Hand-over after my visit to a company that builds crew-training cabins for ships and submarines. They have sold their first cabins and have nothing to stand them on. They need a six-leg motion platform, five a year, and the first one must be training crews before next season.

**Load and motion**
- The cabin weighs 2000 kg with people in it. Its centre of mass is up to 0.8 m above its feet.
- One axis at a time from mid position: ±600 mm surge and sway, ±500 mm heave, ±40° roll, pitch and yaw.
- Roll and pitch reach 180°/s, straight moves 5 m/s². Any pose may be held for minutes.

**Fit**
- The cabin has three feet, 120° apart. Each takes four M16 bolts on a line 820 mm from the centre, 49 and 349 mm to each side of the foot's middle.
- Midway between the feet they hang a skirt, 4 kg a side, at least 0.9 m out. They drill those ledges themselves, so the ledges must be replaceable. 20 mm of sag is fine.
- The cabin's mounting face is no higher than 3.15 m at mid position.
- The fixed floor frame stays inside a 3 m circle, cables apart, on a dry concrete floor.
- The floor calculation allows 850 kg without cabin and cabinet.
- Supply is 400 V three-phase. The control cabinet stands apart, on 15 m cables that leave together at the rear.

**People aboard**
- If the mains fail, the cabin stays where it is.
- A leg that reaches its end at full speed must not hit a hard stop.
- Routine lubrication must not mean taking a leg apart.

They will pay 220,000 dollars a platform, cabinet excluded.

We are a machine shop with welding and sheet metal. Our largest milling table takes 1.2 m, and we cannot grind gear teeth.

# The design

**What a roll asks of a leg**

I start with the joints, because they set stroke, speed and force. The cabin's bolts lie 820 mm out, so I put the upper joints there too, 190 mm to each side of a foot's middle and 160 mm below the mounting face. The lower joints stand 1030 mm out, ±215 mm, turned 60° against the upper ones. If they were not turned, each leg would lean only 211 mm, nearly straight outward, and little would resist yaw. Turned, each leg leans 606 mm over 2510 mm of height, and neighbours lean opposite ways.

With the face at 2850 mm, a leg is √(2510² + 606²) = 2582 mm long. Full heave down makes it 2099 mm, and 40° of roll or pitch stretches the longest to 3132 mm. I give the leg 2075 to 3175 mm between its buffers, with stroke sensors at 2085 and 3140 mm.

No upper joint is farther from the roll or pitch axis than √(820² + 160²) = 835 mm. At 180°/s it moves at 2.62 m/s, and no leg changes length faster than that.

Sway is the hard direction for force, because only 606/2582 = 23% of a leg's force acts sideways. My estimates, still to be tested, are:
- 4 kN at rest
- 11 kN held at the end of sway
- 14.2 kN held at 40° of roll, with the centre of mass taken 1 m up
- 30 kN at 6 m/s²

**A fast leg under a low floor**

Hydraulic cylinders are the first candidate. For 40 kN at 200 bar, one needs 2000 mm² of piston, and 2.62 m/s then takes 310 l/min for a single leg. That means a large power pack beside a training room, so I use electric screws.

The ball screw is 40 mm with a 50 mm lead, and turns at 2.62/0.05 = 52 rev/s. A 20 mm lead would need 131. Whirl rules that out: with 35 mm left under the ball grooves and 1.23 m free beyond the nut, the screw whirls at about 17 rev/s with a loose tip and 73 with a guided one. So a phenolic bush on two ball bearings carries the tip inside the hollow rod. In compression, the 1.25 m between guide bearing and nut buckles at about π²EI/L² = 96 kN, against 40 kN from the drive. The crush tube that ends the outward stroke works at 100 kN, and the screw's share of that must be worked out before release.

A motor in line with the screw is simplest. But it is 395 mm long with a 58 mm shaft, where my gear housing takes 132 mm. The leg grows by 321 mm and the face rises to about 3.18 m, over the limit before any reducer is added. So the motor lies across the leg and points into the base. A helical pair of 25 and 53 teeth, on 100 mm centres, gives 2.12:1, and a 1:1 bevel pair turns the drive onto the screw. Both are bought ground.

At 88% efficiency, 1 N m at the motor gives 2.12 × 0.88 × 2π/0.05 = 234 N in the leg. The motor's 62 N m at stall gives 14.5 kN and its 170 N m peak gives 39.9 kN. At 2.62 m/s it runs at 6670 rpm, of 7200.

Two steep tapered roller bearings in the foot take the screw's thrust both ways. A cylindrical roller bearing in the lid only guides, so the case can grow as it warms.

The price decides the gear housing. Milled from solid it starts as a 37 kg block, and its oil room is 84 mm wide behind a 72 mm bore. Thirty a year pay for one pattern and core, so it is sand cast in A356 and then bored. The price also asks for one leg design on both sides of a corner. The piston therefore has two grease nipples, one for each hand.

The rod is S355 tube, 70 × 60 mm, ground and hard chromed. The outer tube is honed S355, 105 × 100 mm, with its socket and guide head welded on. Foot, lid, piston and gland are turned from aluminium.

**Joints that also stop the rod turning**

At peak force the screw, 93% efficient, twists the rod with 39.9 kN × 0.05 m/(2π × 0.93) = 341 N m. A ball joint on top would let the rod spin, so both ends get two crossed axes.

Below is a hardened block with a 35 mm and a 25 mm pin in needle cups, between steel yokes. Each cup sees 20 kN at peak and 50 kN on a crush tube, against static ratings of 75 and 57 kN. The thin pin passes through the thick one and locks it. With the load carried on the middle of the block's lands, it bends at no more than 320 MPa at peak. A crush tube could make that 800 MPa, so the pin needs a core proved for it, or a stronger steel.

Above, I estimate 57° of swing. The rod's head therefore hangs in the window of a milled 7075 cradle, bevelled to let it swing 65°. The cradle rocks between two pillow blocks.

**A frame wider than the milling table**

A welded upper frame with bored joint seats would be the usual answer, but with its joints it is about 1.7 m across. Instead, each corner is a machined unit: four pillow blocks doweled to a 796 mm roof, with two payload pads screwed through it. The frame of box beams and laser-cut sheet is welded apart and needs only drilled holes. It is screwed to the blocks' backs on 2 mm shims, peeled to whatever gap welding leaves.

The base follows the same limit. Three routed plates, 941 mm at the widest, are tied by 80 × 30 mm box bars and held by twelve M20 anchors. A one-piece ring would not fit the table.

Three flat outriggers between the corners carry screwed-on lugs for the skirt, which the customer can drill and replace.

**When something fails**

So steep a screw runs backward under load, so each motor has a spring brake. Its 125 N m holds 125 × 2.12 × 2π/0.05 = 33 kN. Honeycomb tubes with rubber pads end the stroke at 100 kN: over 110 mm inward they take 11 kJ, over 90 mm outward 9 kJ. I estimate 6.7 kJ for a leg at full speed. With the 47 kN to which its joints are tightened, the rod's weakest section, through the four locking pins of a joint, sees at most 147 000/685 = 215 MPa, and S355 yields at 355. Fatigue at the pin holes is still to be worked out.

**Cables, assembly and care**

Motor cables are clipped to the gear housing's lid, loop down to a clamp on the corner plate, cross the floor inside the base and leave over the rear bar. The upper sensor's lead is tied down the tube.

Plates and bars are levelled and anchored first, then pedestals and yokes go on. Each leg is built on the bench, stood on its cardan in a prop, and pinned to its gimbal. Roofs and pads join the pillow blocks, a crane lowers the welded frame between the corners, and the outriggers follow. Cables come last.

Nipples feed the joints and the guide bearing from outside. The ball nut is greased through a plugged port in the tube, with the platform level and 160 mm up. The gear oil has a sight glass, a filler and drains.

**Check against the note**

- Ranges: met, one axis at a time, with legs from 2099 to 3132 mm inside the sensors' limits. Many mixed poses overload legs or make them meet, so the controller must bar those. A separate pose monitor, the safety controller in the cabinet, follows the legs by a second track in each motor's encoder and works out the pose at which a stop would end. If a leg held there would need over 18 kN, a gimbal would swing over 60° or legs would meet, it cuts all six drives and closes the brakes. Before release, it must be proved to stop the platform short of the barred poses if the controller errs.
- 180°/s: to be tested. The legs need 2.62 m/s and have 2.83, but the motor's torque at that speed, with its field weakened, is still to be measured.
- 2000 kg at 5 m/s²: to be tested. I estimate 30 kN at 6 m/s², against 39.9 kN.
- Held poses: to be tested. 14.2 kN against 14.5 kN is thin, though it assumes a centre of mass 0.2 m higher than asked.
- Face height: met, 2850 mm of 3150. Floor frame: met, inside 2.57 m of 3 m. The anchors' pull on the concrete is not worked out yet, and must be for the floor calculation.
- Mass: missed. The base at 102 kg, six legs at 123 kg and the upper frame at 135 kg make about 975 kg. Motors and screws alone are 328 kg. The floor calculation must be redone, and no platform may be set up until it allows 975 kg. If it can't, will the buyer strengthen the floor, since lighter motors would cost the force that held poses need?
- M16 pattern: met, tapped 820 mm out, at 49 and 349 mm. Skirt ledges: reach met, out to 1030 mm of 900 asked. Their sag is to be tested; I estimate 17 mm if the arms' ends could tilt, and they are welded.
- Supply and cable exit: met, with 400 V drives and six bundles side by side over the rear bar.
- Mains failure: to be tested, 33 kN of brake against 14.2 kN held.
- End of stroke: to be tested. A drive that keeps pushing could bring more than the tubes take, so the separate pose monitor in the cabinet must cut it first.
- Lubrication without dismantling: met, by outside nipples, port and oil plugs.
- Price: not costed, and must be, against 220,000 dollars, before release. One leg design, one casting, bought gears and a frame without large machining serve it.
- Crews aboard before next season: not shown. I need the buyer's date and the lead times of castings, gears and motors.

design.py (build123d, millimetres) builds the pieces and their assembly, and ends with product, the parts list, where each made piece names the folder of its shop programs. Its other words: bodies: what moves as one, the first standing still; joins: how the copies of a body hold; joints: a tree, each at 0 in the pose drawn; stops: copies that meet at the end of a range; loops: pins that close a linkage; couples: gears, screws, belts and cables; order: each copy with the way it comes from, and how far; show: about six seconds of the product at work; stands: false if it is held, hung or bolted down; mounted: what a wall, door or bench holds; carries: the load of its use; yearly: how many are made in a year; spec: the ratings, loads, sizes and flows of such a product; drives: what moves each axis; tools: tool points with their payload; harnesses: wires and cables with their ends, holds and runs, cut to length; tolerances: datums, sizes and fits that matter, by piece. Part 1 of 4:

FILE: design.py
"""Six-leg electric motion platform for 2 t: +-600 mm surge and sway, +-500 mm heave, +-40 degrees about each axis.

The robot ends at the white upper frame. The simulator deck is payload, and the drives stand in a cabinet of their own.
"""
import math
from typing import NamedTuple

from build123d import *


PX, NX, PY, NY, UP, DOWN = (1, 0, 0), (-1, 0, 0), (0, 1, 0), (0, -1, 0), (0, 0, 1), (0, 0, -1)
SIDES = (-1, 1)
PITCH = {4: 0.7, 6: 1, 8: 1.25, 10: 1.5, 12: 1.75, 16: 2}  # ISO 261 coarse
CLEAR = {4: 4.5, 6: 6.6, 8: 9, 10: 11, 12: 13.5}  # ISO 273 medium
CAP_HEAD = {4: (7, 3), 6: (10, 5), 8: (13, 6), 10: (16, 8), 12: (18, 10)}  # ISO 4762: head, key


class Holes(NamedTuple):
    """Equal holes: their mouths, the way into the metal, diameter and depth."""
    at: list
    way: tuple
    d: float
    depth: float
    kind: str = "plain"  # plain, tapped, or fit (H7)
    through: bool = False
    seat: tuple = ()  # counterbore: diameter, depth
    pitch: float = 0  # of a fine thread


def ring(d, count, z, first=0, centre=(0, 0)):
    """Points on a bolt circle."""
    turns = [math.radians(first + 360 * k / count) for k in range(count)]
    return [(centre[0] + d / 2 * math.cos(a), centre[1] + d / 2 * math.sin(a), z) for a in turns]


def ring_x(d, count, x, y, first=0):
    """Points on a bolt circle round a line along X."""
    return [(x, y + u, v) for u, v, _ in ring(d, count, 0, first)]


def grid(x, y, z):
    return [(i * x, j * y, z) for i in SIDES for j in SIDES]


SIN60 = math.sin(math.radians(60))


def beside(r, u):
    """How far to the side of a corner's axis, at r along it, lies the line that is u from the middle along the next side."""
    return (u - r / 2) / SIN60


def to_side(r, t):
    """A point of a corner (outward, across) in the terms of the next side (outward, along)."""
    return r / 2 + t * SIN60, r * SIN60 - t / 2


# Turned outlines are rows of (diameter, height), with a chamfer or, if negative, a radius at that corner.
SPIGOT_PLAY, LID_PLAY = 0.04, 0.12  # in a turned or bored seat, and in a milled one
CUP_OVER, SEAL_OVER, LIP_UNDER = 0.05, 0.2, 0.7  # drawn cups, seals and their lips, before they are fitted
LEAD_IN = 1
CORD, GROOVE_W, GROOVE_DEPTH = 2, 3, 1.5  # ISO 3601 O-rings
NIPPLE_D, NIPPLE_L, GREASE_WAY = 6, 6, 5


def greaser(mouth, way, depth, sunk=0):
    """A nipple's thread, and the drilling that leads on from it."""
    return Holes([mouth], way, NIPPLE_D, sunk + NIPPLE_L + 2, "tapped", seat=(12, sunk) if sunk else ()), Holes([mouth], way, GREASE_WAY, depth, through=True)


def plain_ring(d, bore, length, edge=0.5):
    """Outside and inside of a ring with broken edges."""
    mouth = bore + 2 * edge
    return [(mouth, 0), (d, 0, edge), (d, length, edge), (mouth, length)], [(mouth, 0), (bore, edge), (bore, length - edge), (mouth, length)]


# ---- Axes
FOOT_R, FOOT_T = 1030, 215  # lower joints: out from the middle, to each side
HEAD_R, HEAD_T = 820, 190  # upper joints
LEG_MIN, STROKE = 2075, 1100  # between the joint centres, from buffer to buffer
LIMITS = (2085, 3140)  # lengths at which the stroke sensors trip; the rated moves take 2099 to 3132
MID_HEIGHT, FACE_Z = 2850, 160  # payload face: above the floor, above the upper joints
POSE_AT, POSE_ROLL = (30, 190, 2670), -38
BASE_CORNERS, TOP_CORNERS = (-120, 0, 120), (180, -60, 60)

# ---- Base
PLATE_T, PLATE_IN, PLATE_OUT, PLATE_SIDE, PLATE_CORNER_R = 35, 850, 1205, 840, 12
PLATE_POCKETS, PLATE_POCKET_DEPTH, PLATE_POCKET_R = [(20, 0, 270, 240), *[(-130, s * 190, 70, 240) for s in SIDES]], 27, 20  # middle and size
PEDESTAL_D, PEDESTAL_TOP_D, PEDESTAL_H, PEDESTAL_RIM, PEDESTAL_PILOT, PEDESTAL_PCD, PEDESTAL_SEAT, FLUTE_W = 172, 130, 70, 15, 100, 134, 25, 20
PEDESTAL_HOLLOW, PEDESTAL_HOLLOW_H, PEDESTAL_PLAY = 88, 34, 0.15
BAR_W, BAR_H, BAR_WALL, BAR_R, BAR_L = 80, 30, 3, 5, 1780
BAR_Z = PLATE_T - BAR_H / 2
BAR_SCREWS = (680, 840)
CLAMP_L, CLAMP_W, CLAMP_H, CLAMP_BORE, CLAMP_WAY, CLAMP_SCREW = 124, 30, 23, 36, 22, 50
POWER_D, SIGNAL_D, LEAD_D = 20, 8.5, 4.7
BUNDLE_D = POWER_D + SIGNAL_D  # the leads and the earth wire lie beside the thin cable
CLAMP_R, EXIT_CLAMPS = 885, (-230, -100, 30)
ANCHOR_HOLES = Holes([(x, s * y, PLATE_T) for x, y in ((130, 190), (-130, 380)) for s in SIDES], DOWN, 22, PLATE_T, through=True)  # M20 anchors
PLATE_PILOTS = Holes([(0, s * FOOT_T, PLATE_T) for s in SIDES], DOWN, PEDESTAL_PILOT, 10, "fit")
PLATE_PEDESTAL_TAPS = Holes([p for s in SIDES for p in ring(PEDESTAL_PCD, 6, PLATE_T, 0, (0, s * FOOT_T))], DOWN, 12, 23, "tapped")
PLATE_CLAMP_TAPS = Holes([(CLAMP_R - FOOT_R, s * CLAMP_SCREW, PLATE_T) for s in SIDES], DOWN, 4, 11, "tapped")
EARTH_TAP, EARTH_RING_T = Holes([(20, -70, PLATE_T)], DOWN, 6, PLATE_T - PLATE_POCKET_DEPTH, "tapped", True), 1
EARTH_WASHER_T = 0.7
EARTH_WASHER = [(6.4, 0), (11, 0), (11, EARTH_WASHER_T), (6.4, EARTH_WASHER_T)]  # DIN 6798
PLATE_EDGE_TAPS = [Holes([(to_side(PLATE_SIDE, a)[0] - FOOT_R, s * to_side(PLATE_SIDE, a)[1], BAR_Z) for a in BAR_SCREWS], (-0.5, -s * SIN60, 0), 10, 25, "tapped") for s in SIDES]
BAR_SCREW_HOLES = Holes([(-BAR_W / 2, s * a, 0) for s in SIDES for a in BAR_SCREWS], PX, CLEAR[10], BAR_WALL, through=True)
BAR_KEY_HOLES = Holes([(BAR_W / 2, s * a, 0) for s in SIDES for a in BAR_SCREWS], NX, 18, BAR_WALL, through=True)
BAR_CLAMP_TAPS = Holes([(0, a + s * CLAMP_SCREW, BAR_H / 2) for a in EXIT_CLAMPS for s in SIDES], DOWN, 4, BAR_WALL, "tapped", True)
CLAMP_HOLES = Holes([(0, s * CLAMP_SCREW, CLAMP_H) for s in SIDES], DOWN, CLEAR[4], CLAMP_H, through=True)

# ---- Lower cardan: a block with a thick pin, and a thin pin through both that locks it
YOKE_D, YOKE_H, YOKE_THROAT, YOKE_SLOT, YOKE_SLOT_R, EAR_R, EAR_ROOT_R = 112, 75, 56, 60, 2, 27, 11
YOKE_PILOT, YOKE_SCREW = 40, (36, 15)
CARDAN_Z = PLATE_T + PEDESTAL_H + YOKE_H
MAIN_PIN_D, CUP_D, THIN_PIN_D, THIN_CUP_D, CUP_L, NEEDLE_SEAL_W = 35, 42, 25, 32, 20, 4  # ISO 3245 cups 3520 and 2520
JOURNAL_UNDER, EYE_UNDER = 0.005, 0.02  # ISO 286 h5 and N6
CUP_FROM = YOKE_SLOT / 2 + NEEDLE_SEAL_W
PIN_L, PIN_SLOT = 2 * (CUP_FROM + CUP_L - 2), (4, 2)  # by the slot in its end the thick pin is turned into line with the thin one
BLOCK_WASHER_D, BLOCK_WASHER_T, CARDAN_END_PLAY = 50, 2, 0.12
LARGE_WASHER, SMALL_WASHER = (plain_ring(BLOCK_WASHER_D, d + 0.2, BLOCK_WASHER_T, 0.3) for d in (MAIN_PIN_D, THIN_PIN_D))
BLOCK_W, BLOCK_H, BLOCK_R, BLOCK_PLAY = YOKE_SLOT - 2 * BLOCK_WASHER_T - CARDAN_END_PLAY, 54, 3, 0.01
MAIN_PIN, CROSS_PIN = ([(0, -PIN_L / 2), (d - JOURNAL_UNDER, -PIN_L / 2, LEAD_IN), (d - JOURNAL_UNDER, PIN_L / 2, LEAD_IN), (0, PIN_L / 2)] for d in (MAIN_PIN_D, THIN_PIN_D))
# Grease goes from the nipple round the thin pin, along both pins to the cups' bottoms, and out through the needles and seals to the washers
BLOCK_GREASER = greaser((13, 0, BLOCK_H / 2), DOWN, 18)
PIN_GREASE_WAY = Holes([(0, 0, PIN_L / 2)], DOWN, 6, PIN_L, through=True)
PIN_CROSS_HOLE = Holes([(MAIN_PIN_D / 2, 0, 0)], NX, THIN_PIN_D + 1, MAIN_PIN_D, through=True)
THIN_PIN_INLET = Holes([(THIN_PIN_D / 2, 0, 0)], NX, 3, THIN_PIN_D / 2)
YOKE_OUTSIDE = [(0, -YOKE_H - 5), (YOKE_PILOT - SPIGOT_PLAY, -YOKE_H - 5, LEAD_IN), (YOKE_PILOT - SPIGOT_PLAY, -YOKE_H), (YOKE_D, -YOKE_H, 1), (YOKE_D, EAR_R + 1), (0, EAR_R + 1)]
YOKE_HOLES = Holes(grid(*YOKE_SCREW, -YOKE_THROAT), DOWN, CLEAR[10], YOKE_H - YOKE_THROAT, through=True, seat=(18, 10))
PEDESTAL_OUTSIDE = [(PEDESTAL_HOLLOW, -8), (PEDESTAL_PILOT - PEDESTAL_PLAY, -8, LEAD_IN), (PEDESTAL_PILOT - PEDESTAL_PLAY, 0), (PEDESTAL_D, 0, 1), (PEDESTAL_D, PEDESTAL_RIM), (PEDESTAL_TOP_D, PEDESTAL_H, 1.5), (YOKE_PILOT + 2, PEDESTAL_H)]
PEDESTAL_INSIDE = [(PEDESTAL_HOLLOW, -8), (PEDESTAL_HOLLOW, PEDESTAL_HOLLOW_H, -5), (YOKE_PILOT, PEDESTAL_HOLLOW_H), (YOKE_PILOT, PEDESTAL_H - 1), (YOKE_PILOT + 2, PEDESTAL_H)]
PEDESTAL_HOLES = Holes(ring(PEDESTAL_PCD, 6, PEDESTAL_SEAT), DOWN, CLEAR[12], PEDESTAL_SEAT, through=True)
PEDESTAL_TAPS = Holes(grid(*YOKE_SCREW, PEDESTAL_H), DOWN, 10, 24, "tapped")

# ---- Helical-bevel gear: a helical pair brings the drive in line with the leg, and a spiral bevel pair 1 : 1 turns it onto the screw.
# Both dip in 0.7 l of synthetic oil, and the barrel is its cooling room
GEAR_Z, CENTRES, CASE_HALF = 225, 100, 66
MODULE, PRESSURE, BACKLASH, PINION_TEETH, WHEEL_TEETH, PINION_W, WHEEL_W = 2.5, 20, 0.035, 25, 53, 32, 30
HELIX = math.degrees(math.acos(MODULE * (PINION_TEETH + WHEEL_TEETH) / 2 / CENTRES))
# The helical pair is ground after hardening, for 24 m/s at the pitch line; its flanks bear 940 MPa at peak, of 1500 allowed
PINION_D, WHEEL_D = (MODULE * (z / math.cos(math.radians(HELIX)) + 2) for z in (PINION_TEETH, WHEEL_TEETH))
BEVEL_D, BEVEL_TOE_D, BEVEL_BACK = 100, 70, 58  # module 4, 25 teeth; the back lies so far from the cones' apex
JOURNAL_D, BEARING_D, BEARING_W, TAPER_W, BEARING_LIP = 30, 72, 19, 20.75, 62  # ISO 355: 30306 and 31306; ISO 15: NU306
BEARING_SEAT, ROLLER_SEAT = JOURNAL_D + 0.017, BEARING_D - 0.04  # ISO 286 m5, and P6 for the NU306 in aluminium
SHIM_T, SHIM_BORE = 1, 56  # DIN 988; packs are picked to set the bevels' mesh, and so that the foot nips the thrust pair's cups by 0.05
HUB_LOW, CONE_RING_D, CONE_RING_T = -54, 40, 5  # a ring at each cone of the thrust pair keeps hub and locknut off the cages; the upper one is ground to set the mesh
CUP_SEAT = TAPER_W + SHIM_T
# The screw's thrust goes both ways through two steep 31306 that lie face to face in the foot; their spacer is ground for 3 kN of preload.
# They last over 20000 h in the full rated sway cycle. The NU306 in the lid only guides, and lets the case grow as it warms
PAIR_Z, STEEP_CUP_W, STEEP_MOUTH, ROLLER_RACE_D = HUB_LOW - CONE_RING_T - BEARING_W, 14, 66, 40.5
PAIR_GAP, FOOT_RECESS = 2 * (TAPER_W - STEEP_CUP_W), CASE_HALF + PAIR_Z + TAPER_W
HUB_D, HUB_TOP, KEY_W, KEY_H, KEY_SUNK, KEY_ROOM, WHEEL_KEY_L, WHEEL_KEY_Z = 50, 69, 8, 7, 4, 3.3, 80, 10  # DIN 6885 A keys
SPLINE_D, SPLINE_W, SPLINE_COUNT, SPLINE_ROOM, LAY_THREAD, LAY_NUT_H = 26, 6, 6, 30.5, 25, 10  # ISO 14 spline 6 x 26 x 30
DRUM_D, DRAFT, CAST_R, CHAMBER_D, CHAMBER_Z, TOP_BORE, FOOT_BORE = 194, 2, 4, 154, (-40, 50), 150, 100
BARREL_D, BARREL_IN, BARREL_OUT, BARREL_BORE, BARREL_CORE_D, BARREL_CORE, COLLAR_D, COLLAR_L = 100, -125, 165, 72, 84, (-112, 140), 110, 60
LAY_BOSS_D, LAY_FLANGE_D, LAY_FLANGE_T, LAY_BORE, LAY_SEAT_L, LAY_CORE_D, LAY_CORE_END, OIL_WAY = 128, 178, 20, 108, 25, 112, -26, 50
LAY_CORE_CONE = -44  # from here the core follows the bevel pinion's face, and leaves a solid floor over the thrust pair's cup
PORT_Y, PORT_X, PORT_W, PORT_HALF, PORT_BACK, PORT_D, PORT_DEPTH, PORT_CORE_D, PORT_PCD = -70, 100, 86, 46, -20, 44, 10, 38, 60
NECK_D, FLANGE_D, FLANGE_T, FLANGE_PCD, FOOT_PCD, TUBE_PCD, BELL_PCD, CARRIER_PCD, CAP_PCD = 148, 190, 12, 170, 124, 128, 164, 128, 86
CASE_TOP_TAPS = Holes(ring(FLANGE_PCD, 6, CASE_HALF, 30), DOWN, 8, 16, "tapped")
CASE_FOOT_TAPS = Holes(ring(FOOT_PCD, 8, -CASE_HALF, 180)[1:], UP, 8, 18, "tapped")  # the gap in the ring clocks the foot
CASE_BELL_TAPS = Holes(ring_x(BELL_PCD, 8, BARREL_IN, 0)[1:], PX, 6, 14, "tapped")
CASE_CARRIER_TAPS = Holes(ring_x(CARRIER_PCD, 6, BARREL_IN, 0, 30), PX, 6, 14, "tapped")
CASE_CAP_TAPS = Holes(ring_x(CAP_PCD, 4, BARREL_OUT, CENTRES, 45), NX, 6, 14, "tapped")
CASE_PORT_TAPS = Holes(ring_x(PORT_PCD, 4, PORT_X, PORT_Y, 45), NX, 6, 14, "tapped")
FOOT_L, SPIGOT_L, NOTCH_W, NOTCH_H, NOTCH_OUT = GEAR_Z - CASE_HALF - YOKE_H, 12, 16, 40, 0.5
FOOT_TOP, FOOT_GROOVE, FOOT_SEAT = FOOT_L + 8, FOOT_L + 4, GEAR_Z - YOKE_H + PAIR_Z - CUP_SEAT
FOOT_OUTSIDE = [(YOKE_PILOT + 2, 0), (NECK_D, 0, -4), (NECK_D, FOOT_L, 1), (FOOT_BORE - SPIGOT_PLAY, FOOT_L), (FOOT_BORE - SPIGOT_PLAY, FOOT_TOP, LEAD_IN), (BEARING_D + 2, FOOT_TOP)]
FOOT_PILOT = [(YOKE_PILOT + 2, 0), (YOKE_PILOT, 1), (YOKE_PILOT, 7), (0, 7)]
FOOT_SUMP = [(0, 20), (BEARING_LIP, 20), (BEARING_LIP, FOOT_SEAT), (BEARING_D, FOOT_SEAT), (BEARING_D, FOOT_TOP - 1), (BEARING_D + 2, FOOT_TOP)]
FOOT_HOLES = Holes([(x, y, NOTCH_H) for x, y, _ in CASE_FOOT_TAPS.at], UP, CLEAR[8], FOOT_L - NOTCH_H, through=True)
FOOT_TAPS = Holes(grid(*YOKE_SCREW[::-1], 0), UP, 10, 24, "tapped")
PLUG_SEAT = (19, 1.5)  # DIN 908 M12 x 1.5
DRAIN_HOLE = Holes([(-NECK_D / 2, 0, 28)], PX, 12, 46, "tapped", True, PLUG_SEAT, 1.5)
THRUST_Z, THRUST_L, THRUST_GROOVE, THRUST_HOLLOW_D, THRUST_HOLLOW_Z = GEAR_Z + CASE_HALF, 71, -5, 128, -6
THRUST_TOP, THRUST_SEAT, GREASE_ROOM_H, CRUSH_Z = THRUST_L + 8, HUB_TOP + BEARING_W - CASE_HALF, 6, 33
SEAL_W, SCREW_SEAL_Z = 7, THRUST_HOLLOW_Z + LEAD_IN  # DIN 3760
TUBE_D, TUBE_BORE = 105, 100
LOW_CRUSH, HIGH_CRUSH, LOW_CRUSH_L, HIGH_CRUSH_L = (94, 66), (98, 70.4), 155, 127  # the upper one is a sensor's target, and centres on the rod
CRUSH_KN, CRUSH_STROKES = 100, (110, 90)  # inward that is all the room between the rod's head and the gland
THRUST_OUTSIDE = [(THRUST_HOLLOW_D, -SPIGOT_L), (TOP_BORE - LID_PLAY, -SPIGOT_L, LEAD_IN), (TOP_BORE - LID_PLAY, 0), (FLANGE_D, 0, 0.5), (FLANGE_D, FLANGE_T, 1.5), (NECK_D, FLANGE_T, -3),
                  (NECK_D, THRUST_L, 0.5), (TUBE_BORE - LID_PLAY, THRUST_L), (TUBE_BORE - LID_PLAY, THRUST_TOP, LEAD_IN), (LOW_CRUSH[0] + 1.4, THRUST_TOP)]
THRUST_INSIDE = [(THRUST_HOLLOW_D, -SPIGOT_L), (THRUST_HOLLOW_D, THRUST_HOLLOW_Z), (ROLLER_SEAT, THRUST_HOLLOW_Z, LEAD_IN), (ROLLER_SEAT, THRUST_SEAT), (BEARING_LIP, THRUST_SEAT), (BEARING_LIP, THRUST_SEAT + GREASE_ROOM_H), (42, THRUST_SEAT + GREASE_ROOM_H)]
THRUST_POCKET = [(42, CRUSH_Z), (LOW_CRUSH[0] + 0.4, CRUSH_Z), (LOW_CRUSH[0] + 0.4, THRUST_TOP - 0.5), THRUST_OUTSIDE[-1]]
THRUST_HOLES = Holes(ring(FLANGE_PCD, 6, FLANGE_T, 30), DOWN, CLEAR[8], FLANGE_T, through=True)
CLIP_PCD, CLIP_ANGLE, CLIP_REACH, CLIP_D, CLIP_W, CLIP_TAB = 172, 135, 30, BUNDLE_D + 6, 15, 2.4  # DIN 3016 cable clip on either side
CLIP_SWIVEL = {-1: 0, 1: -20}  # toward the motor's plugs
FLOOR_Z, CABLE_RAMP, CABLE_SWEEP, CABLE_TAIL = CLIP_D / 2, 220, 600, 550  # of the 15 m to the cabinet only the tail is drawn
FLOOR_STOPS = (1 / 3, 2 / 3)  # here two clips hold each one down
CLIP_TAPS = Holes([ring(CLIP_PCD, 1, FLANGE_T, s * CLIP_ANGLE)[0] for s in SIDES], DOWN, 6, FLANGE_T, "tapped", True)
THRUST_TAPS = Holes(ring(TUBE_PCD, 6, THRUST_L, 30), DOWN, 8, 19, "tapped")
VENT_Z, VENT_R = 27, 56
VENT_TAP = Holes([(NECK_D / 2, 0, VENT_Z)], NX, 12, 14, "tapped", False, PLUG_SEAT, 1.5)  # also the filler
VENT_WAY = Holes([(VENT_R, 0, THRUST_HOLLOW_Z)], UP, 7, VENT_Z - THRUST_HOLLOW_Z + 8)
THRUST_GREASER = greaser((0, -NECK_D / 2, THRUST_SEAT + GREASE_ROOM_H / 2 + 1), PY, (NECK_D - BEARING_LIP) / 2 + 2, 1)  # the guide bearing runs in grease, above the seal

# ---- Motor: servo flange 165, with an IEC 60072 shaft end 32 x 58. Places along the gear's shafts are from the leg's axis
MOTOR_X, MOTOR_W, MOTOR_L, MOTOR_FLANGE_T, MOTOR_PILOT, MOTOR_PILOT_L, MOTOR_PCD, MOTOR_SHAFT_D, MOTOR_SHAFT_L, MOTOR_KEY_W = -210, 165, 395, 15, 155, 3.5, 190, 32, 58, 10
MOTOR_CORNER_R = 22
BOX_L, BOX_W, BOX_TOP, SOCKET_H, SOCKET_L, POWER_SOCKET, SIGNAL_SOCKET = 135, 94, 140, 113, 24, 20, -27
PINION_L, PINION_HUB_D, END_WASHER_D, END_WASHER_T = MOTOR_SHAFT_L + 2, 46, 44, 4
SHAFT_TAP = Holes([(0, 0, MOTOR_SHAFT_L)], DOWN, 12, 28, "tapped")  # DIN 332 D
MESH_X = MOTOR_X + PINION_L - PINION_W / 2
PINION_ENDS, WHEEL_ENDS = (MOTOR_X - MESH_X, PINION_W / 2), (-WHEEL_W / 2, WHEEL_W / 2 + 10)
PINION_OUTSIDE = [(MOTOR_SHAFT_D + 2, PINION_ENDS[0]), (PINION_HUB_D, PINION_ENDS[0], 1), (PINION_HUB_D, -PINION_W / 2, -2), (PINION_D, -PINION_W / 2), (PINION_D, PINION_W / 2), (MOTOR_SHAFT_D + 2, PINION_W / 2)]
WHEEL_OUTSIDE = [(SPLINE_D + 2, -WHEEL_W / 2), (WHEEL_D, -WHEEL_W / 2), (WHEEL_D, WHEEL_W / 2), (HUB_D, WHEEL_W / 2, -2), (HUB_D, WHEEL_ENDS[1], 1), (SPLINE_D + 2, WHEEL_ENDS[1])]
PINION_INSIDE, WHEEL_INSIDE = ([(d + 2, low), (d, low + 1), (d, high - 1), (d + 2, high)] for d, (low, high) in ((MOTOR_SHAFT_D, PINION_ENDS), (SPLINE_D, WHEEL_ENDS)))
WHEEL_RIM_D, WHEEL_WEB = 116, 10
WHEEL_HOLES = Holes(ring(83, 6, WHEEL_W / 2), DOWN, 22, WHEEL_W, through=True)
LAY_BACK, LAY_NUT_X = MESH_X + WHEEL_ENDS[1], MESH_X + WHEEL_ENDS[0] - LAY_NUT_H
CARRIER_D, CARRIER_T, CARRIER_NOSE_D, CARRIER_NOSE = 146, 11, 102, -BEVEL_BACK - 3
CARRIER_X = BARREL_IN - CARRIER_T
CARRIER_OUTSIDE = [(BEARING_D + 2, CARRIER_X), (CARRIER_D - LID_PLAY, CARRIER_X, LEAD_IN), (CARRIER_D - LID_PLAY, BARREL_IN), (LAY_BORE - LID_PLAY, BARREL_IN), (LAY_BORE - LID_PLAY, BARREL_IN + LAY_SEAT_L),
                   (CARRIER_NOSE_D, BARREL_IN + LAY_SEAT_L + 6), (CARRIER_NOSE_D, CARRIER_NOSE, LEAD_IN), (BEARING_D + 2, CARRIER_NOSE)]
CARRIER_INSIDE = [(BEARING_D + 2, CARRIER_X), (BEARING_D, CARRIER_X + 1), (BEARING_D, LAY_BACK + TAPER_W), (BEARING_LIP, LAY_BACK + TAPER_W),
                  (BEARING_LIP, -BEVEL_BACK - CUP_SEAT), (BEARING_D, -BEVEL_BACK - CUP_SEAT), (BEARING_D, CARRIER_NOSE - 1), (BEARING_D + 2, CARRIER_NOSE)]
LAY_CORE = [(0, BARREL_IN + LAY_SEAT_L), (LAY_CORE_D, BARREL_IN + LAY_SEAT_L, -CAST_R), (LAY_CORE_D, CARRIER_NOSE), (LAY_BORE, -BEVEL_BACK), (LAY_BORE, LAY_CORE_CONE, -CAST_R),
            (LAY_BORE - 2 * (LAY_CORE_END - LAY_CORE_CONE), LAY_CORE_END), (0, LAY_CORE_END)]
CARRIER_HOLES = Holes(ring(CARRIER_PCD, 6, CARRIER_X, 30), UP, CLEAR[6], CARRIER_T, through=True, seat=(11, 3))
CARRIER_OIL_WAYS = Holes(ring(87, 4, CARRIER_X), UP, 9, CARRIER_NOSE - CARRIER_X, through=True)
BELL_L, BELL_D, BELL_FLANGE_T, BELL_BLEND = BARREL_IN - MOTOR_X, 122, 20, 13
# Rooms in the bell, from the motor's face: middle, diameter, from, to
WHEEL_ROOMS = [(0, CARRIER_D, 26, BELL_L), (0, 94, 12, 26), (0, CARRIER_D + 2 * GROOVE_W, BELL_L - GROOVE_DEPTH, BELL_L)]
MOTOR_SEAL_BORE = 100
PINION_ROOMS = [(CENTRES, MOTOR_PILOT, 0, MOTOR_PILOT_L + 0.2), (CENTRES, MOTOR_SEAL_BORE + 2 * CORD, 0, MOTOR_PILOT_L + GROOVE_DEPTH), (CENTRES, MOTOR_SEAL_BORE - 4, 0, BELL_L - 6)]
BELL_HOLES = Holes(ring(BELL_PCD, 8, 0)[1:], UP, CLEAR[6], BELL_L, through=True, seat=(11, 37))
BELL_TAPS = Holes(ring(MOTOR_PCD, 4, 0, 45, (CENTRES, 0)), UP, 10, 18, "tapped")
BELL_DRAIN, GLASS_TAP = Holes([(0, -61, 0)], UP, 12, 26, "tapped", True, pitch=1.5), Holes([(0, 5, 0)], UP, 20, 12, "tapped", True, pitch=1.5)  # the oil stands at the glass when the legs are down
COVER_T, CAP_SPIGOT_L, CAP_GROOVE, PORT_GROOVE = 8, 14, -7, -4
CAP_OUTSIDE = [(BARREL_BORE - 10, -CAP_SPIGOT_L), (BARREL_BORE - LID_PLAY, -CAP_SPIGOT_L, LEAD_IN), (BARREL_BORE - LID_PLAY, 0), (BARREL_D, 0, 0.5), (BARREL_D, COVER_T, 1), (72, COVER_T), (72, 22, -6), (0, 22)]
CAP_INSIDE = [(BARREL_BORE - 10, -CAP_SPIGOT_L), (BARREL_BORE - 10, 16), (0, 16)]
CAP_HOLES = Holes(ring(CAP_PCD, 4, COVER_T, 45), DOWN, CLEAR[6], COVER_T, through=True)
PORT_OUTSIDE = [(0, 1 - PORT_DEPTH), (PORT_D - 0.1, 1 - PORT_DEPTH, LEAD_IN), (PORT_D - 0.1, 0), (74, 0, 0.5), (74, COVER_T, 1), (46, COVER_T), (46, 14, -3), (0, 14)]
PORT_HOLES = Holes(ring(PORT_PCD, 4, COVER_T, 45), DOWN, CLEAR[6], COVER_T, through=True)
CAP_JACKS, PORT_JACKS = (Holes(ring(d, 2, COVER_T), DOWN, 6, COVER_T, "tapped", True) for d in (CAP_PCD, PORT_PCD))  # two of its own screws jack a cover off

# ---- Outer tube; heights are from the lower joint's centre
SOCKET_Z, SOCKET_TOP, SOCKET_RIM, SOCKET_CONE, TUBE_Z, TUBE_TOP = THRUST_Z + THRUST_L, 465, 14, 58, 385, 1780
SLEEVE_Z, SLEEVE_L, SLEEVE_D, BEAD_Z, BEAD_D, BEAD_W, SLIP_D = 475, 225, 112, 70, 116, 8, TUBE_D + 0.3
GUIDE_Z, GUIDE_TOP, GUIDE_D, GLAND_Z = 1570, 1850, 115, 1790
BUFFER_L, LOW_BUFFER, HIGH_BUFFER, NUT_FLANGE_T = 6, LOW_CRUSH, (94, 74), 18
LOW_STOP = THRUST_Z + CRUSH_Z + LOW_CRUSH_L + BUFFER_L
# The lower sensor sees the piston's lower edge, and the upper one the top of the crush tube on it
SENSOR_Z, SENSOR_WAYS, BREATHER_Z = (LOW_STOP + NUT_FLANGE_T + LIMITS[0] - LEG_MIN, GLAND_Z - BUFFER_L + LIMITS[1] - LEG_MIN - STROKE), (NX, PY), 398
MOUNT_Z, MOUNT_ANGLE, MOUNT_W, MOUNT_L, MOUNT_H = (1550, 1385, 1220, 1055, 890, 725, 510), 135, 13, 19, 4  # tie mounts of the upper sensor's lead
BOSS_Z, BOSS_ANGLE, BOSS_W, BOSS_H = 1200, 60, 20, 6  # grease port: with the platform level and 160 up, a nipple of the piston stands behind it
SERVICE_TURN = 61  # so far the gimbal then holds the rod turned in its tube, one way in a left leg and the other in a right one
BOSS_TAP = Holes([(TUBE_D / 2 + BOSS_H, 0, 0)], NX, 10, BOSS_H + 1, "tapped", True, pitch=1)  # DIN 908 M10 x 1
SENSOR_FACES, SENSOR_L, SENSOR_SEAT = (TUBE_BORE / 2 + 0.3, TUBE_BORE / 2), 24, (20, 1)  # each stands half its range from its target
SOCKET_H_ALL, GUIDE_L, GLAND_L = SOCKET_TOP - SOCKET_Z, GUIDE_TOP - GUIDE_Z, GUIDE_TOP - GLAND_Z
FINE, GLAND_THREAD, GLAND_PILOT, GLAND_THREAD_L = 2, 106, 102, 26
SOCKET_OUTSIDE = [(TUBE_BORE + 2, 0), (NECK_D, 0, 0.5), (NECK_D, SOCKET_RIM), (SLEEVE_D, SOCKET_CONE), (SLEEVE_D, SOCKET_H_ALL), (SLIP_D + 1, SOCKET_H_ALL)]
SOCKET_INSIDE = [(TUBE_BORE + 2, 0), (TUBE_BORE, 1), (TUBE_BORE, TUBE_Z - SOCKET_Z), (SLIP_D, TUBE_Z - SOCKET_Z), (SLIP_D, SOCKET_H_ALL - 0.5), (SLIP_D + 1, SOCKET_H_ALL)]
SOCKET_HOLES = Holes(ring(TUBE_PCD, 6, SOCKET_RIM, 30), DOWN, CLEAR[8], SOCKET_RIM, through=True)
SLEEVE_OUTSIDE = [(SLIP_D + 1, 0), (SLEEVE_D, 0, 1), (SLEEVE_D, BEAD_Z), (BEAD_D, BEAD_Z, 1), (BEAD_D, BEAD_Z + BEAD_W), (SLEEVE_D, BEAD_Z + BEAD_W + 5), (SLEEVE_D, SLEEVE_L - BEAD_W - 5), (BEAD_D, SLEEVE_L - BEAD_W),
                  (BEAD_D, SLEEVE_L, 1), (SLIP_D + 1, SLEEVE_L)]
SLEEVE_INSIDE = [(SLIP_D + 1, 0), (SLIP_D, 0.5), (SLIP_D, SLEEVE_L - 0.5), (SLIP_D + 1, SLEEVE_L)]
GUIDE_OUTSIDE = [(SLIP_D + 1, 0), (GUIDE_D, 0, 0.5), (GUIDE_D, GUIDE_L, 1.5), (GLAND_THREAD + 1, GUIDE_L)]
GUIDE_INSIDE = [(SLIP_D + 1, 0), (SLIP_D, 0.5), (SLIP_D, TUBE_TOP - GUIDE_Z), (TUBE_BORE, TUBE_TOP - GUIDE_Z), (TUBE_BORE, GLAND_Z - GUIDE_Z), (GLAND_PILOT, GLAND_Z - GUIDE_Z), (GLAND_PILOT, GUIDE_L - 38),
                (GLAND_THREAD - FINE, GUIDE_L - 36), (GLAND_THREAD - FINE, GUIDE_L - 1.5), (GLAND_THREAD + 1, GUIDE_L)]
GUIDE_RELIEF_D, GUIDE_RELIEF_Z, GUIDE_RAMP = 110, (26, 156), 8  # between its two seats on the tube
GUIDE_RELIEF = [(SLIP_D, GUIDE_RELIEF_Z[0] - GUIDE_RAMP), *[(GUIDE_RELIEF_D, z) for z in GUIDE_RELIEF_Z], (SLIP_D, GUIDE_RELIEF_Z[1] + GUIDE_RAMP)]
BREATHER_TAP = Holes([(-70, 0, BREATHER_Z - SOCKET_Z)], PX, 16, 19, "tapped", True, (22, 10), 1.5)
SLEEVE_TAP = Holes([(-SLEEVE_D / 2, 0, SENSOR_Z[0] - SLEEVE_Z)], PX, 12, 5, "tapped", True, SENSOR_SEAT, 1)
GUIDE_TAP = Holes([(0, GUIDE_D / 2, SENSOR_Z[1] - GUIDE_Z)], NY, 12, 6, "tapped", True, SENSOR_SEAT, 1)
TUBE_HOLES = [Holes(ring(TUBE_D, 1, z - TUBE_Z, angle), ring(2, 1, 0, angle + 180)[0], d, 4, through=True) for z, angle, d in ((SENSOR_Z[0], 180, 13), (SENSOR_Z[1], 90, 13), (BREATHER_Z, 180, 17), (BOSS_Z, BOSS_ANGLE, 11))]

# ---- Rod, piston and ball screw
ROD_D, ROD_BORE, ROD_THREAD, ROD_SEAT, ROD_PILOT_L, ROD_SPIGOT_L = 70, 60, 62, 62.2, 19, 42
ROD_PILOT, ROD_SEAT_L = ROD_SEAT - 0.02, ROD_PILOT_L + 2  # the seats are ground true to the outside
# Piston and head are drawn against the rod's ends with 500 N m, which gives 47 kN. The timing shim is ground until the piston's first nipple then lies
# within 2 degrees of the head's bore. Four pins a joint, in holes reamed through both pieces together, keep that and carry the nut's torque.
TIMING_T, TIMING_BORE, ROD_PIN_D, ROD_PIN_L, ROD_PIN_AT, ROD_PIN_SUNK, ROD_PINS = 2, 62.8, 8, 10, 10, 0.3, 4
SCREW_D, SCREW_LEAD, SCREW_FROM, SCREW_TO, TIP_D, TIP_L, TIP_END = 40, 50, 109, 1790, 25, 20, 5  # the tip guide stays in the rod's bore with either crush tube spent
TIP_BEARING_D, TIP_BEARING_W, TIP_STEP_D, TIP_STEP_L = 37, 7, 28, 3  # ISO 15: 61805; the step meets its inner ring only
NUT_D, NUT_ENDS, NUT_FLANGE_D, NUT_PCD, NUT_GROOVE, LOCKNUT_H = 63, (-40, 60), 95, 78, 53, 12  # DIN 69051 flange, in the middle of the nut; heights are from its underside
NUT_SCREWS = [ring(NUT_PCD, 1, 0, side + a)[0] for side in (0, 180) for a in (-45, -15, 15, 45)]
NUT_HOLES = Holes(NUT_SCREWS, UP, CLEAR[8], NUT_FLANGE_T, through=True, seat=(14, 9))
AIR_WAYS, AIR_WAY_D = ring(80, 2, 0, 90), 10
BUSH_D, BUSH_L, BUSH_LIP, SCRAPER_D = 85, 40, 77, 80  # ISO 2795 bush, ISO 6195 B scraper seat
FELT_D, FELT_W, FELT_Z, OILER_D = 89, 6, BUSH_L + 4, 6  # DIN 5419 felt ring: it wipes oil on the rod and feeds the bush
HEAD_D, HEAD_L, HEAD_FLATS, HEAD_HOLLOW = 90, 110, 72, 42
NUT_Z = LOW_STOP - LEG_MIN  # these four are from the upper joint's centre
PISTON_Z, PISTON_TOP = NUT_Z + NUT_FLANGE_T, GLAND_Z - BUFFER_L - HIGH_CRUSH_L - LEG_MIN - STROKE
ROD_Z = PISTON_TOP + TIMING_T
PISTON_L, ROD_L = PISTON_TOP - PISTON_Z, -HEAD_L - ROD_Z
BAND_D, BAND_SEAT, BAND_L, BAND_Z, BAND_GAP, BAND_PLAY = TUBE_BORE - 0.15, 96.8, 15, 12, 4, 0.2
PISTON_D, PISTON_BORE, PISTON_WEB = 98.5, 42, 11
RELIEF_W, RELIEF_D = 5, ROD_THREAD - 3  # DIN 76


def rod_spigot(z, way):
    """The pilot and the threaded end that go into the rod; from the shoulder outward."""
    return [(ROD_PILOT, z), (ROD_PILOT, z + way * ROD_PILOT_L), (ROD_THREAD, z + way * (ROD_PILOT_L + RELIEF_W)), (ROD_THREAD, z + way * ROD_SPIGOT_L, 1.5)]


def spigot_relief(z, way):
    """The heights between which a spigot's thread runs out."""
    return sorted(z + way * reach for reach in (ROD_PILOT_L, ROD_PILOT_L + RELIEF_W))


def pin_holes(d, z):
    """The radial holes of one joint, in the rod or in a spigot of this diameter."""
    through = d == ROD_D
    depth = (ROD_D - ROD_BORE) / 2 if through else ROD_PIN_SUNK + ROD_PIN_L + 0.3 - (ROD_D - d) / 2
    return [Holes([mouth], way, ROD_PIN_D - EYE_UNDER, depth, "fit", through) for mouth, way in zip(ring(d, ROD_PINS, z), (NX, NY, PX, PY))]


PISTON_OUTSIDE = [(NUT_D + 2, 0), (PISTON_D, 0, 0.5), (PISTON_D, PISTON_L, LEAD_IN), *rod_spigot(PISTON_L, 1), (PISTON_BORE, PISTON_L + ROD_SPIGOT_L)]
PISTON_INSIDE = [(NUT_D + 2, 0), (NUT_D, 1), (NUT_D, PISTON_L - PISTON_WEB, -2), (PISTON_BORE, PISTON_L - PISTON_WEB), (PISTON_BORE, PISTON_L + ROD_SPIGOT_L)]
PISTON_TAPS = Holes(NUT_SCREWS, UP, 8, 19, "tapped")
PISTON_VENTS = [Holes(AIR_WAYS, UP, AIR_WAY_D, PISTON_L, through=True), *[Holes([(0, s * PISTON_D / 2, PISTON_L - PISTON_WEB / 2)], (0, -s, 0), 7, 29, through=True) for s in SIDES]]  # for the air above it and in the rod
PISTON_GREASERS = [greaser(ring(PISTON_D, 1, NUT_GROOVE - NUT_FLANGE_T, a)[0], ring(2, 1, 0, a + 180)[0], 19, 5) for a in (BOSS_ANGLE - SERVICE_TURN, BOSS_ANGLE + SERVICE_TURN)]
ROD_TAP_L = ROD_SPIGOT_L + 2 * FINE
ROD_OUTSIDE = [(ROD_BORE, 0), (ROD_D, 0), (ROD_D, ROD_L), (ROD_BORE, ROD_L)]  # its edges are only broken, and a fitting cone leads felt and scraper on
ROD_PIN_HOLES = [*pin_holes(ROD_D, ROD_PIN_AT), *pin_holes(ROD_D, ROD_L - ROD_PIN_AT)]
PISTON_PIN_HOLES, HEAD_PIN_HOLES = pin_holes(ROD_PILOT, PISTON_L + TIMING_T + ROD_PIN_AT), pin_holes(ROD_PILOT, -HEAD_L - ROD_PIN_AT)
HEAD_END = -HEAD_L - ROD_SPIGOT_L
HEAD_OUTSIDE = [(HEAD_HOLLOW, HEAD_END), *rod_spigot(-HEAD_L, -1)[::-1], (HEAD_D, -HEAD_L, 8), (HEAD_D, HEAD_D / 2, -HEAD_D / 2), (0, HEAD_D / 2)]
HEAD_INSIDE = [(HEAD_HOLLOW, HEAD_END), (HEAD_HOLLOW, -45), (0, -45)]
HEAD_GREASER = greaser((0, 0, HEAD_D / 2), DOWN, 30, 1)
GLAND_OUTSIDE = [(BUSH_D + 2, 0), (GLAND_PILOT - SPIGOT_PLAY, 0, 0.5), (GLAND_PILOT - SPIGOT_PLAY, GLAND_L - GLAND_THREAD_L), (GLAND_THREAD, GLAND_L - GLAND_THREAD_L + 2), (GLAND_THREAD, GLAND_L, 1.5), (SCRAPER_D + 1, GLAND_L)]
GLAND_INSIDE = [(BUSH_D + 2, 0), (BUSH_D, 1), (BUSH_D, BUSH_L), (BUSH_LIP, BUSH_L), (BUSH_LIP, FELT_Z + FELT_W), (ROD_D + 1, FELT_Z + FELT_W), (ROD_D + 1, GLAND_L - SEAL_W), (SCRAPER_D, GLAND_L - SEAL_W), (SCRAPER_D, GLAND_L - 0.5), (SCRAPER_D + 1, GLAND_L)]
GLAND_PCD = 92
GLAND_HOLES = Holes(ring(GLAND_PCD, 2, GLAND_L), DOWN, 6, 6)  # DIN 3116 pin spanner
OILER_HOLE = Holes(ring(GLAND_PCD, 1, GLAND_L, 90), DOWN, OILER_D, GLAND_L - FELT_Z + 1, "fit")  # it opens into the felt's groove
ROD_BUSH = plain_ring(BUSH_D + 0.1, ROD_D + 0.2, BUSH_L)  # pressing and the rod's chrome take half of the play
GUIDE_BAND = plain_ring(BAND_D, BAND_SEAT, BAND_L)
TIP_OUTSIDE = plain_ring(ROD_BORE - 0.15, TIP_BEARING_D - 0.05, TIP_L, LEAD_IN)[0]
TIP_INSIDE = [TIP_OUTSIDE[0], *[(d, z) for d, ends in ((TIP_BEARING_D - 0.05, (LEAD_IN, TIP_BEARING_W)), (34, (TIP_BEARING_W, TIP_L - TIP_BEARING_W)), (TIP_BEARING_D - 0.05, (TIP_L - TIP_BEARING_W, TIP_L - LEAD_IN))) for z in ends], TIP_OUTSIDE[-1]]
TIP_VENTS = Holes(ring(48, 8, TIP_L), DOWN, 6, TIP_L, through=True)

# ---- Upper gimbal
PIN_D, NEEDLE_D, NEEDLE_L, NEEDLE_LIP, NEEDLE_END = 30, 37, 26, 33, 2.7  # ISO 3245 drawn cup 3026
PIN_JOURNAL, NEEDLE_SEAT, NEEDLE_DEPTH = PIN_D - JOURNAL_UNDER, NEEDLE_D - 0.04, NEEDLE_L + NEEDLE_SEAL_W  # ISO 286 h5 and R6
WASHER_D, WASHER_T, WASHER_ROOM = 54, 3.9, 4  # faced to suit
PILLOW_T, PILLOW_IN, PILLOW_OUT, PILLOW_LOW, CHEEK_LOW, PILLOW_R, CHEEK_R, CORNER_HALF = 38, 715, 910, -38, -55, 10, 20, 398
PILLOW_AT = (PILLOW_T / 2, CORNER_HALF - PILLOW_T / 2)
CRADLE_W, CRADLE_H, CRADLE_R, CRADLE_EDGE, WINDOW, WINDOW_R = 144, 64, 36, 3, (-116, 134), 12
CRADLE_ENDS = (PILLOW_T + WASHER_ROOM - HEAD_T, CORNER_HALF - PILLOW_T - WASHER_ROOM - HEAD_T)
CRADLE_RELIEF_W, CRADLE_RELIEF_Z, SWING = 56, 23, 65  # a bevel under the far end of the window lets the rod swing so far
WINDOW_W = HEAD_FLATS + 2 * WASHER_ROOM
AXLE_L, AXLE_SEAT, AXLE_ROOT_R, PIN_CAP_D, PIN_CAP_T = PILLOW_T + WASHER_ROOM + NEEDLE_DEPTH - 3.5, 40, 0.8, 58, 9
HEAD_PIN_L = CRADLE_W + 0.3  # the caps bear on the pin and leave the cheeks free; a dowel under each keeps the pin from turning
CAP_DOWEL_D, CAP_DOWEL_L, CAP_DOWEL_AT = 4, 10, 22
CRADLE_DOWELS = [Holes([(CAP_DOWEL_AT, s * CRADLE_W / 2, 0)], (0, -s, 0), CAP_DOWEL_D, 6.5, "fit") for s in SIDES]
CAP_DOWEL_HOLE = Holes([(CAP_DOWEL_AT, 0, 0)], UP, CAP_DOWEL_D + 0.2, 5)
HEAD_PIN = [(0, -HEAD_PIN_L / 2), (PIN_JOURNAL, -HEAD_PIN_L / 2, LEAD_IN), (PIN_JOURNAL, HEAD_PIN_L / 2, LEAD_IN), (0, HEAD_PIN_L / 2)]
HEAD_PIN_TAPS = [Holes([(0, 0, s * HEAD_PIN_L / 2)], (0, 0, -s), 10, 19, "tapped") for s in SIDES]
STUB_AXLE = [(0, 0), (AXLE_SEAT + 0.05, 0, LEAD_IN), (AXLE_SEAT + 0.05, PILLOW_T), (PIN_JOURNAL, PILLOW_T, -AXLE_ROOT_R), (PIN_JOURNAL, AXLE_L, LEAD_IN), (0, AXLE_L)]
AXLE_GROOVE = (AXLE_SEAT + 1, AXLE_SEAT - 3, PILLOW_T / 2 - 3, PILLOW_T / 2 + 3)  # grease goes round it, and through the axle to the cup's bottom
AXLE_WAYS = [Holes([(0, 0, AXLE_L)], DOWN, 6, AXLE_L - PILLOW_T / 2 + 4), Holes([(AXLE_GROOVE[1] / 2, 0, PILLOW_T / 2)], NX, 4, AXLE_GROOVE[1] / 2)]
THRUST_WASHER = plain_ring(WASHER_D, PIN_D + 0.2, WASHER_T)
PIN_CAP = [(CLEAR[10], 0), (PIN_CAP_D, 0, 0.5), (PIN_CAP_D, PIN_CAP_T, 2), (22.4, PIN_CAP_T)], [(CLEAR[10], 0), (CLEAR[10], PIN_CAP_T - 5.7), (22.4, PIN_CAP_T)]  # ISO 10642 M10

# ---- Upper frame; heights are from the plane of the upper joints
SHEET_T, SIDE_IN, SIDE_OUT = 5, 355, 673
WALL_T, WALL_LOW, WALL_SHIM_T, ROOF_Z, ROOF_T = 15, -35, 2, 110, 12
WALL_R = PILLOW_IN - WALL_SHIM_T - WALL_T
WALL_VENT = (106, 70)  # into each beam
BEAM_U, BEAM_W, BEAM_H, BEAM_WALL, BEAM_R = 510, 120, 100, 4, 6

SHEET_Z = ROOF_Z - BEAM_H - SHEET_T
KEEL_U, KEEL_LEG, KEEL_T, KEEL_BEND = 540, 104, 4, 6
KEEL_HOLE_D, KEEL_HOLE_PITCH, KEEL_HOLE_AT, KEEL_SLOT, KEEL_SLOT_AT, KEEL_BRIDGE = 66, 252, 60, (440, 44), 68, 70
GUSSET_IN, GUSSET_U, GUSSET_HOLE_R, GUSSET_HOLE_D = 531, 430, 600, 72
PAD_L, PAD_W, PAD_R, PAD_H = CORNER_HALF - 2, 80, 10, FACE_Z - ROOF_Z - ROOF_T  # it is screwed through the roof to both pillow blocks
PAD_AT = [s * CORNER_HALF / 2 for s in SIDES]
PAD_TAPS, PAD_POCKET, PAD_POCKET_DEPTH = Holes([(0, s * 150, PAD_H) for s in SIDES], DOWN, 16, PAD_H, "tapped", True), (60, 260), 28
SPACER_T, END_T, END_IN, END_TOP = 25, 10, 735, 90
SPACER_WINDOW, SPACER_WINDOW_AT = (96, 70), (2, 55)
END_SCREWS = [(x, z) for x in (-60, 65) for z in (-22, 55)]
RIGGER_IN, RIGGER_TIP, RIGGER_TIP_HALF, RIGGER_GAP, RIGGER_GAP_HALF = 773, 955, 130, (824, 895), 270
RIGGER_T, RIGGER_SHEET = CORNER_HALF + SPACER_T + END_T, 6
LUG_L, LUG_TIP_L, LUG_W, LUG_T, LUG_IN, LUG_SCREW_U, LUG_SCREW_S = 260, 160, 120, 12, 910, 930, 80
GUARD_W, GUARD_H, GUARD_T, TIE_Z = 200, 100, 4, 35
# Each corner is a machined unit that no weld touches: the pillow blocks lie on the roof's milled underside, where two dowels keep each in line with its fellow.
# The welded frame is screwed to the blocks' backs, on shims that are peeled to the gap that welding has left
DOWEL_X, DOWEL_D, DOWEL_L = (-41, 41), 10, 28  # the pad's edges keep them in
DOWEL_SLOT_L, DOWEL_SLOT_W = 12, DOWEL_D + 0.02  # ISO 286 H9 across: the inner dowel places a block, and the outer one, in a slot of the roof, only squares it
ROOF_SCREWS, PAD_SCREWS, WALL_SCREWS = (-60, 70), (-22, 22), (90, TIE_Z, -19)
CAPTIVE_D, CAPTIVE_T, WALL_WASHER = 24, 3, (30, 13, 6)  # hardened washers ISO 10673 N and DIN 7349: 40 kN presses roof and pad with 130 MPa, and the welded wall with 70
PILLOW_BORE = Holes([(0, 0, PILLOW_T)], DOWN, AXLE_SEAT, PILLOW_T, "fit", True)
PILLOW_WINDOW, PILLOW_WINDOW_AT = (100, 42), (2, 50)
PILLOW_SIDE_TAPS = Holes([(x, y, PILLOW_T) for x, y in END_SCREWS], DOWN, 10, PILLOW_T, "tapped", True)
PILLOW_TOP_TAPS = Holes([(x, ROOF_Z, PILLOW_T / 2) for x in ROOF_SCREWS + PAD_SCREWS], NY, 12, 27, "tapped")
PILLOW_DOWELS = Holes([(x, ROOF_Z, PILLOW_T / 2) for x in DOWEL_X], NY, DOWEL_D, DOWEL_L - ROOF_T, "fit")
PILLOW_GREASER = greaser((0, PILLOW_LOW, PILLOW_T / 2), PY, 20)
PILLOW_BACK_TAPS = Holes([(PILLOW_IN - HEAD_R, z, PILLOW_T / 2) for z in WALL_SCREWS], PX, 12, 25, "tapped")
PILLOW_FRONT_TAP = Holes([(PILLOW_OUT - HEAD_R, TIE_Z, PILLOW_T / 2)], NX, 8, 15, "tapped")
ROOF_HOLES = Holes([(x, s * t, ROOF_T) for s in SIDES for t in PILLOW_AT for x in ROOF_SCREWS], DOWN, CLEAR[12], ROOF_T, through=True)
ROOF_PAD_HOLES = ROOF_HOLES._replace(at=[(x, s * t, ROOF_T) for s in SIDES for t in PILLOW_AT for x in PAD_SCREWS])
PAD_HOLES = Holes([(x, t - PAD_AT[1], PAD_H) for t in PILLOW_AT for x in PAD_SCREWS], DOWN, CLEAR[12], PAD_H, through=True, seat=(26, 16))
ROOF_DOWELS = Holes([(DOWEL_X[0], s * t, 0) for s in SIDES for t in PILLOW_AT], UP, DOWEL_D, ROOF_T, "fit", True)
ROOF_SLOTS = [(DOWEL_X[1], y, z) for _, y, z in ROOF_DOWELS.at]
WALL_HOLES = Holes([(s * t, z, WALL_T) for s in SIDES for t in PILLOW_AT for z in WALL_SCREWS], DOWN, CLEAR[12], WALL_T, through=True)


# ======== Features that many pieces share
def contour(rows):
    """A turned outline with its chamfers and radii worked in: (point, centre of the arc that leads to it, or None), in radius and height."""
    points = [Vector(row[0] / 2, row[1]) for row in rows]
    found = []
    for k, (row, point) in enumerate(zip(rows, points)):
        if len(row) == 2:
            found.append((point, None))
            continue
        back, on = (points[k - 1] - point).normalized(), (points[k + 1] - point).normalized()
        half = math.acos(back.dot(on)) / 2
        reach = row[2] if row[2] > 0 else -row[2] / math.tan(half)
        centre = None if row[2] > 0 else point + (back + on).normalized() * (-row[2] / math.sin(half))
        found += [(point + back * reach, None), (point + on * reach, centre)]
    return [step for k, step in enumerate(found) if k == 0 or (step[0] - found[k - 1][0]).length > 1e-6]


def half_section(outside, inside=()):
    """The sketch of a turned piece; both outlines run upward."""
    steps = contour([*outside, *inside[::-1], outside[0]])
    with BuildSketch(Plane.XZ) as sketch:
        with BuildLine():
            for (start, _), (end, centre) in zip(steps, steps[1:]):
                if centre is None:
                    Line(start, end)
                else:
                    ThreePointArc(start, centre + ((start + end) / 2 - centre).normalized() * (start - centre).length, end)
        make_face()
    return sketch.sketch


def band(d, bore, low, high):
    """The sketch of a plain ring, disc or groove."""
    return half_section([(bore, low), (d, low), (d, high), (bore, high)])


def o_ring_groove(spigot, z):
    return band(spigot + 1, spigot - 2 * GROOVE_DEPTH, z - GROOVE_W / 2, z + GROOVE_W / 2)


def mirrored(half, radius=0):
    """A flat outline from its half above the X axis."""
    with BuildSketch() as sketch:
        Polygon(*[(x, -y) for x, y in half if y], *half[::-1], align=None)
        if radius:
            fillet(sketch.vertices(), radius)
    return sketch.sketch


def drill(*patterns):
    """Cuts holes into the piece that is being built. A blind thread has its core hole three pitches deeper."""
    for holes in patterns:
        pitch = holes.pitch or PITCH.get(holes.d)
        cuts = [(holes.d, holes.depth), *([holes.seat] if holes.seat else [])]
        if holes.kind == "tapped" and not holes.through:
            cuts.append((holes.d - pitch, holes.depth + 3 * pitch))
        with Locations(*[Plane(point, z_dir=holes.way) for point in holes.at]):
            for d, depth in cuts:
                Cylinder(d / 2, depth, align=ON_FACE, mode=Mode.SUBTRACT)


def lead_ins(*mouths):
    """Chamfers the mouths of bores in the piece that is being built: point, way into the metal, diameter."""
    for point, way, d in mouths:
        with Locations(Plane(point, z_dir=way)):
            Cone(d / 2 + LEAD_IN, d / 2, LEAD_IN, align=ON_FACE, mode=Mode.SUBTRACT)


def both_ends(axis, length, d):
    """The two mouths of a bore through the origin."""
    return [(Vector(axis) * s * length / 2, Vector(axis) * -s, d) for s in SIDES]


def bearings_of(holes):
    """The angles about Z at which holes stand."""
    return [round(math.degrees(math.atan2(y, x))) for x, y, _ in holes.at]


def notches(holes, width):
    """The sketch of notches that open outward from screws' heads."""
    x, y, z = holes.at[0]
    with BuildSketch(Plane.XY.offset(z)) as sketch, Locations(*[Rot(0, 0, a) * Pos(math.hypot(x, y) + NOTCH_OUT + width, 0) for a in bearings_of(holes)]):
        SlotCenterToCenter(2 * width, width)
    return sketch.sketch


ON_FACE = (Align.CENTER, Align.CENTER, Align.MIN)


def helical_teeth(count, width, hand):
    """An involute gear about Z, with a tooth toward +X in its middle plane; hand 1 is right-handed."""
    slant = math.radians(HELIX)
    pitch_r = MODULE * count / 2 / math.cos(slant)
    pressure = math.atan(math.tan(math.radians(PRESSURE)) / math.cos(slant))
    base_r, root_r, tip_r = pitch_r * math.cos(pressure), pitch_r - 1.25 * MODULE, pitch_r + MODULE
    twist = hand * width * math.tan(slant) / pitch_r
    radii = [root_r + (tip_r - root_r) * k / 4 for k in range(5)]

    def half_tooth(r):
        roll = math.acos(min(base_r / r, 1))
        return math.pi / 2 / count - BACKLASH / math.cos(slant) / pitch_r + math.tan(pressure) - pressure - math.tan(roll) + roll

    def spot(r, tooth, side):
        a = 2 * math.pi * tooth / count - twist / 2 + side * half_tooth(r)
        return r * math.cos(a), r * math.sin(a)

    with BuildSketch(Plane.XY.offset(-width / 2)) as end:
        with BuildLine():
            for k in range(count):
                Spline(*[spot(r, k, -1) for r in radii])
                ThreePointArc(spot(tip_r, k, -1), spot(tip_r, k, 0), spot(tip_r, k, 1))
                Spline(*[spot(r, k, 1) for r in radii[::-1]])
                ThreePointArc(spot(root_r, k, 1), spot(root_r, k + 0.5, 0), spot(root_r, k + 1, -1))
        make_face()
    return Solid.extrude_linear_with_rotation(end.sketch.face(), (0, 0, -width / 2), (0, 0, width), math.degrees(twist))


def key_outline(plane, length):
    with BuildSketch(plane) as sketch:
        SlotOverall(length, KEY_W)
    return sketch.sketch


def key_plane(d, z):
    """The floor of a keyway on the +X side of a shaft along Z."""
    return Plane((d / 2 - KEY_SUNK, 0, z), x_dir=UP, z_dir=PX)


def along_x(x, y=0, z=0):
    return Plane((x, y, z), x_dir=PY, z_dir=PX)


# ======== Base
def corner_plate_outline():
    return mirrored([(r - FOOT_R, beside(r, PLATE_SIDE)) for r in (PLATE_IN, PLATE_OUT)], PLATE_CORNER_R)


def plate_pocket(x, y, *size):
    with BuildSketch() as sketch, Locations((x, y)):
        RectangleRounded(*size, PLATE_POCKET_R)
    return sketch.sketch


def make_corner_plate():
    with BuildPart() as plate:
        extrude(corner_plate_outline(), PLATE_T, dir=UP)
        for pocket in PLATE_POCKETS:
            extrude(plate_pocket(*pocket), PLATE_POCKET_DEPTH, mode=Mode.SUBTRACT)
        drill(ANCHOR_HOLES, PLATE_PILOTS, PLATE_PEDESTAL_TAPS, PLATE_CLAMP_TAPS, EARTH_TAP, *PLATE_EDGE_TAPS)
    return plate.part


def make_tie_bar():
    with BuildPart() as bar:
        with BuildSketch(Plane.XZ):
            RectangleRounded(BAR_W, BAR_H, BAR_R)
            RectangleRounded(BAR_W - 2 * BAR_WALL, BAR_H - 2 * BAR_WALL, BAR_R - BAR_WALL, mode=Mode.SUBTRACT)
        extrude(amount=BAR_L / 2, both=True)
        drill(BAR_SCREW_HOLES, BAR_KEY_HOLES)
    return bar.part


def make_rear_tie_bar():
    with BuildPart() as bar:
        add(make_tie_bar())
        drill(BAR_CLAMP_TAPS)
    return bar.part


def make_pedestal():
    with BuildPart() as pedestal:
        revolve(half_section(PEDESTAL_OUTSIDE, PEDESTAL_INSIDE))
        extrude(notches(PEDESTAL_HOLES, FLUTE_W), PEDESTAL_H, mode=Mode.SUBTRACT)
        drill(PEDESTAL_HOLES, PEDESTAL_TAPS)
    return pedestal.part


def clamp_outline():
    with BuildSketch(Plane.YZ) as sketch:
        Rectangle(CLAMP_L, CLAMP_H, align=(Align.CENTER, Align.MIN))
        fillet(sketch.vertices().group_by(Axis.Y)[-1], 4)
        with Locations(*[(s * CLAMP_WAY, 0) for s in SIDES]):
            Circle(CLAMP_BORE / 2, mode=Mode.SUBTRACT)
    return sketch.sketch
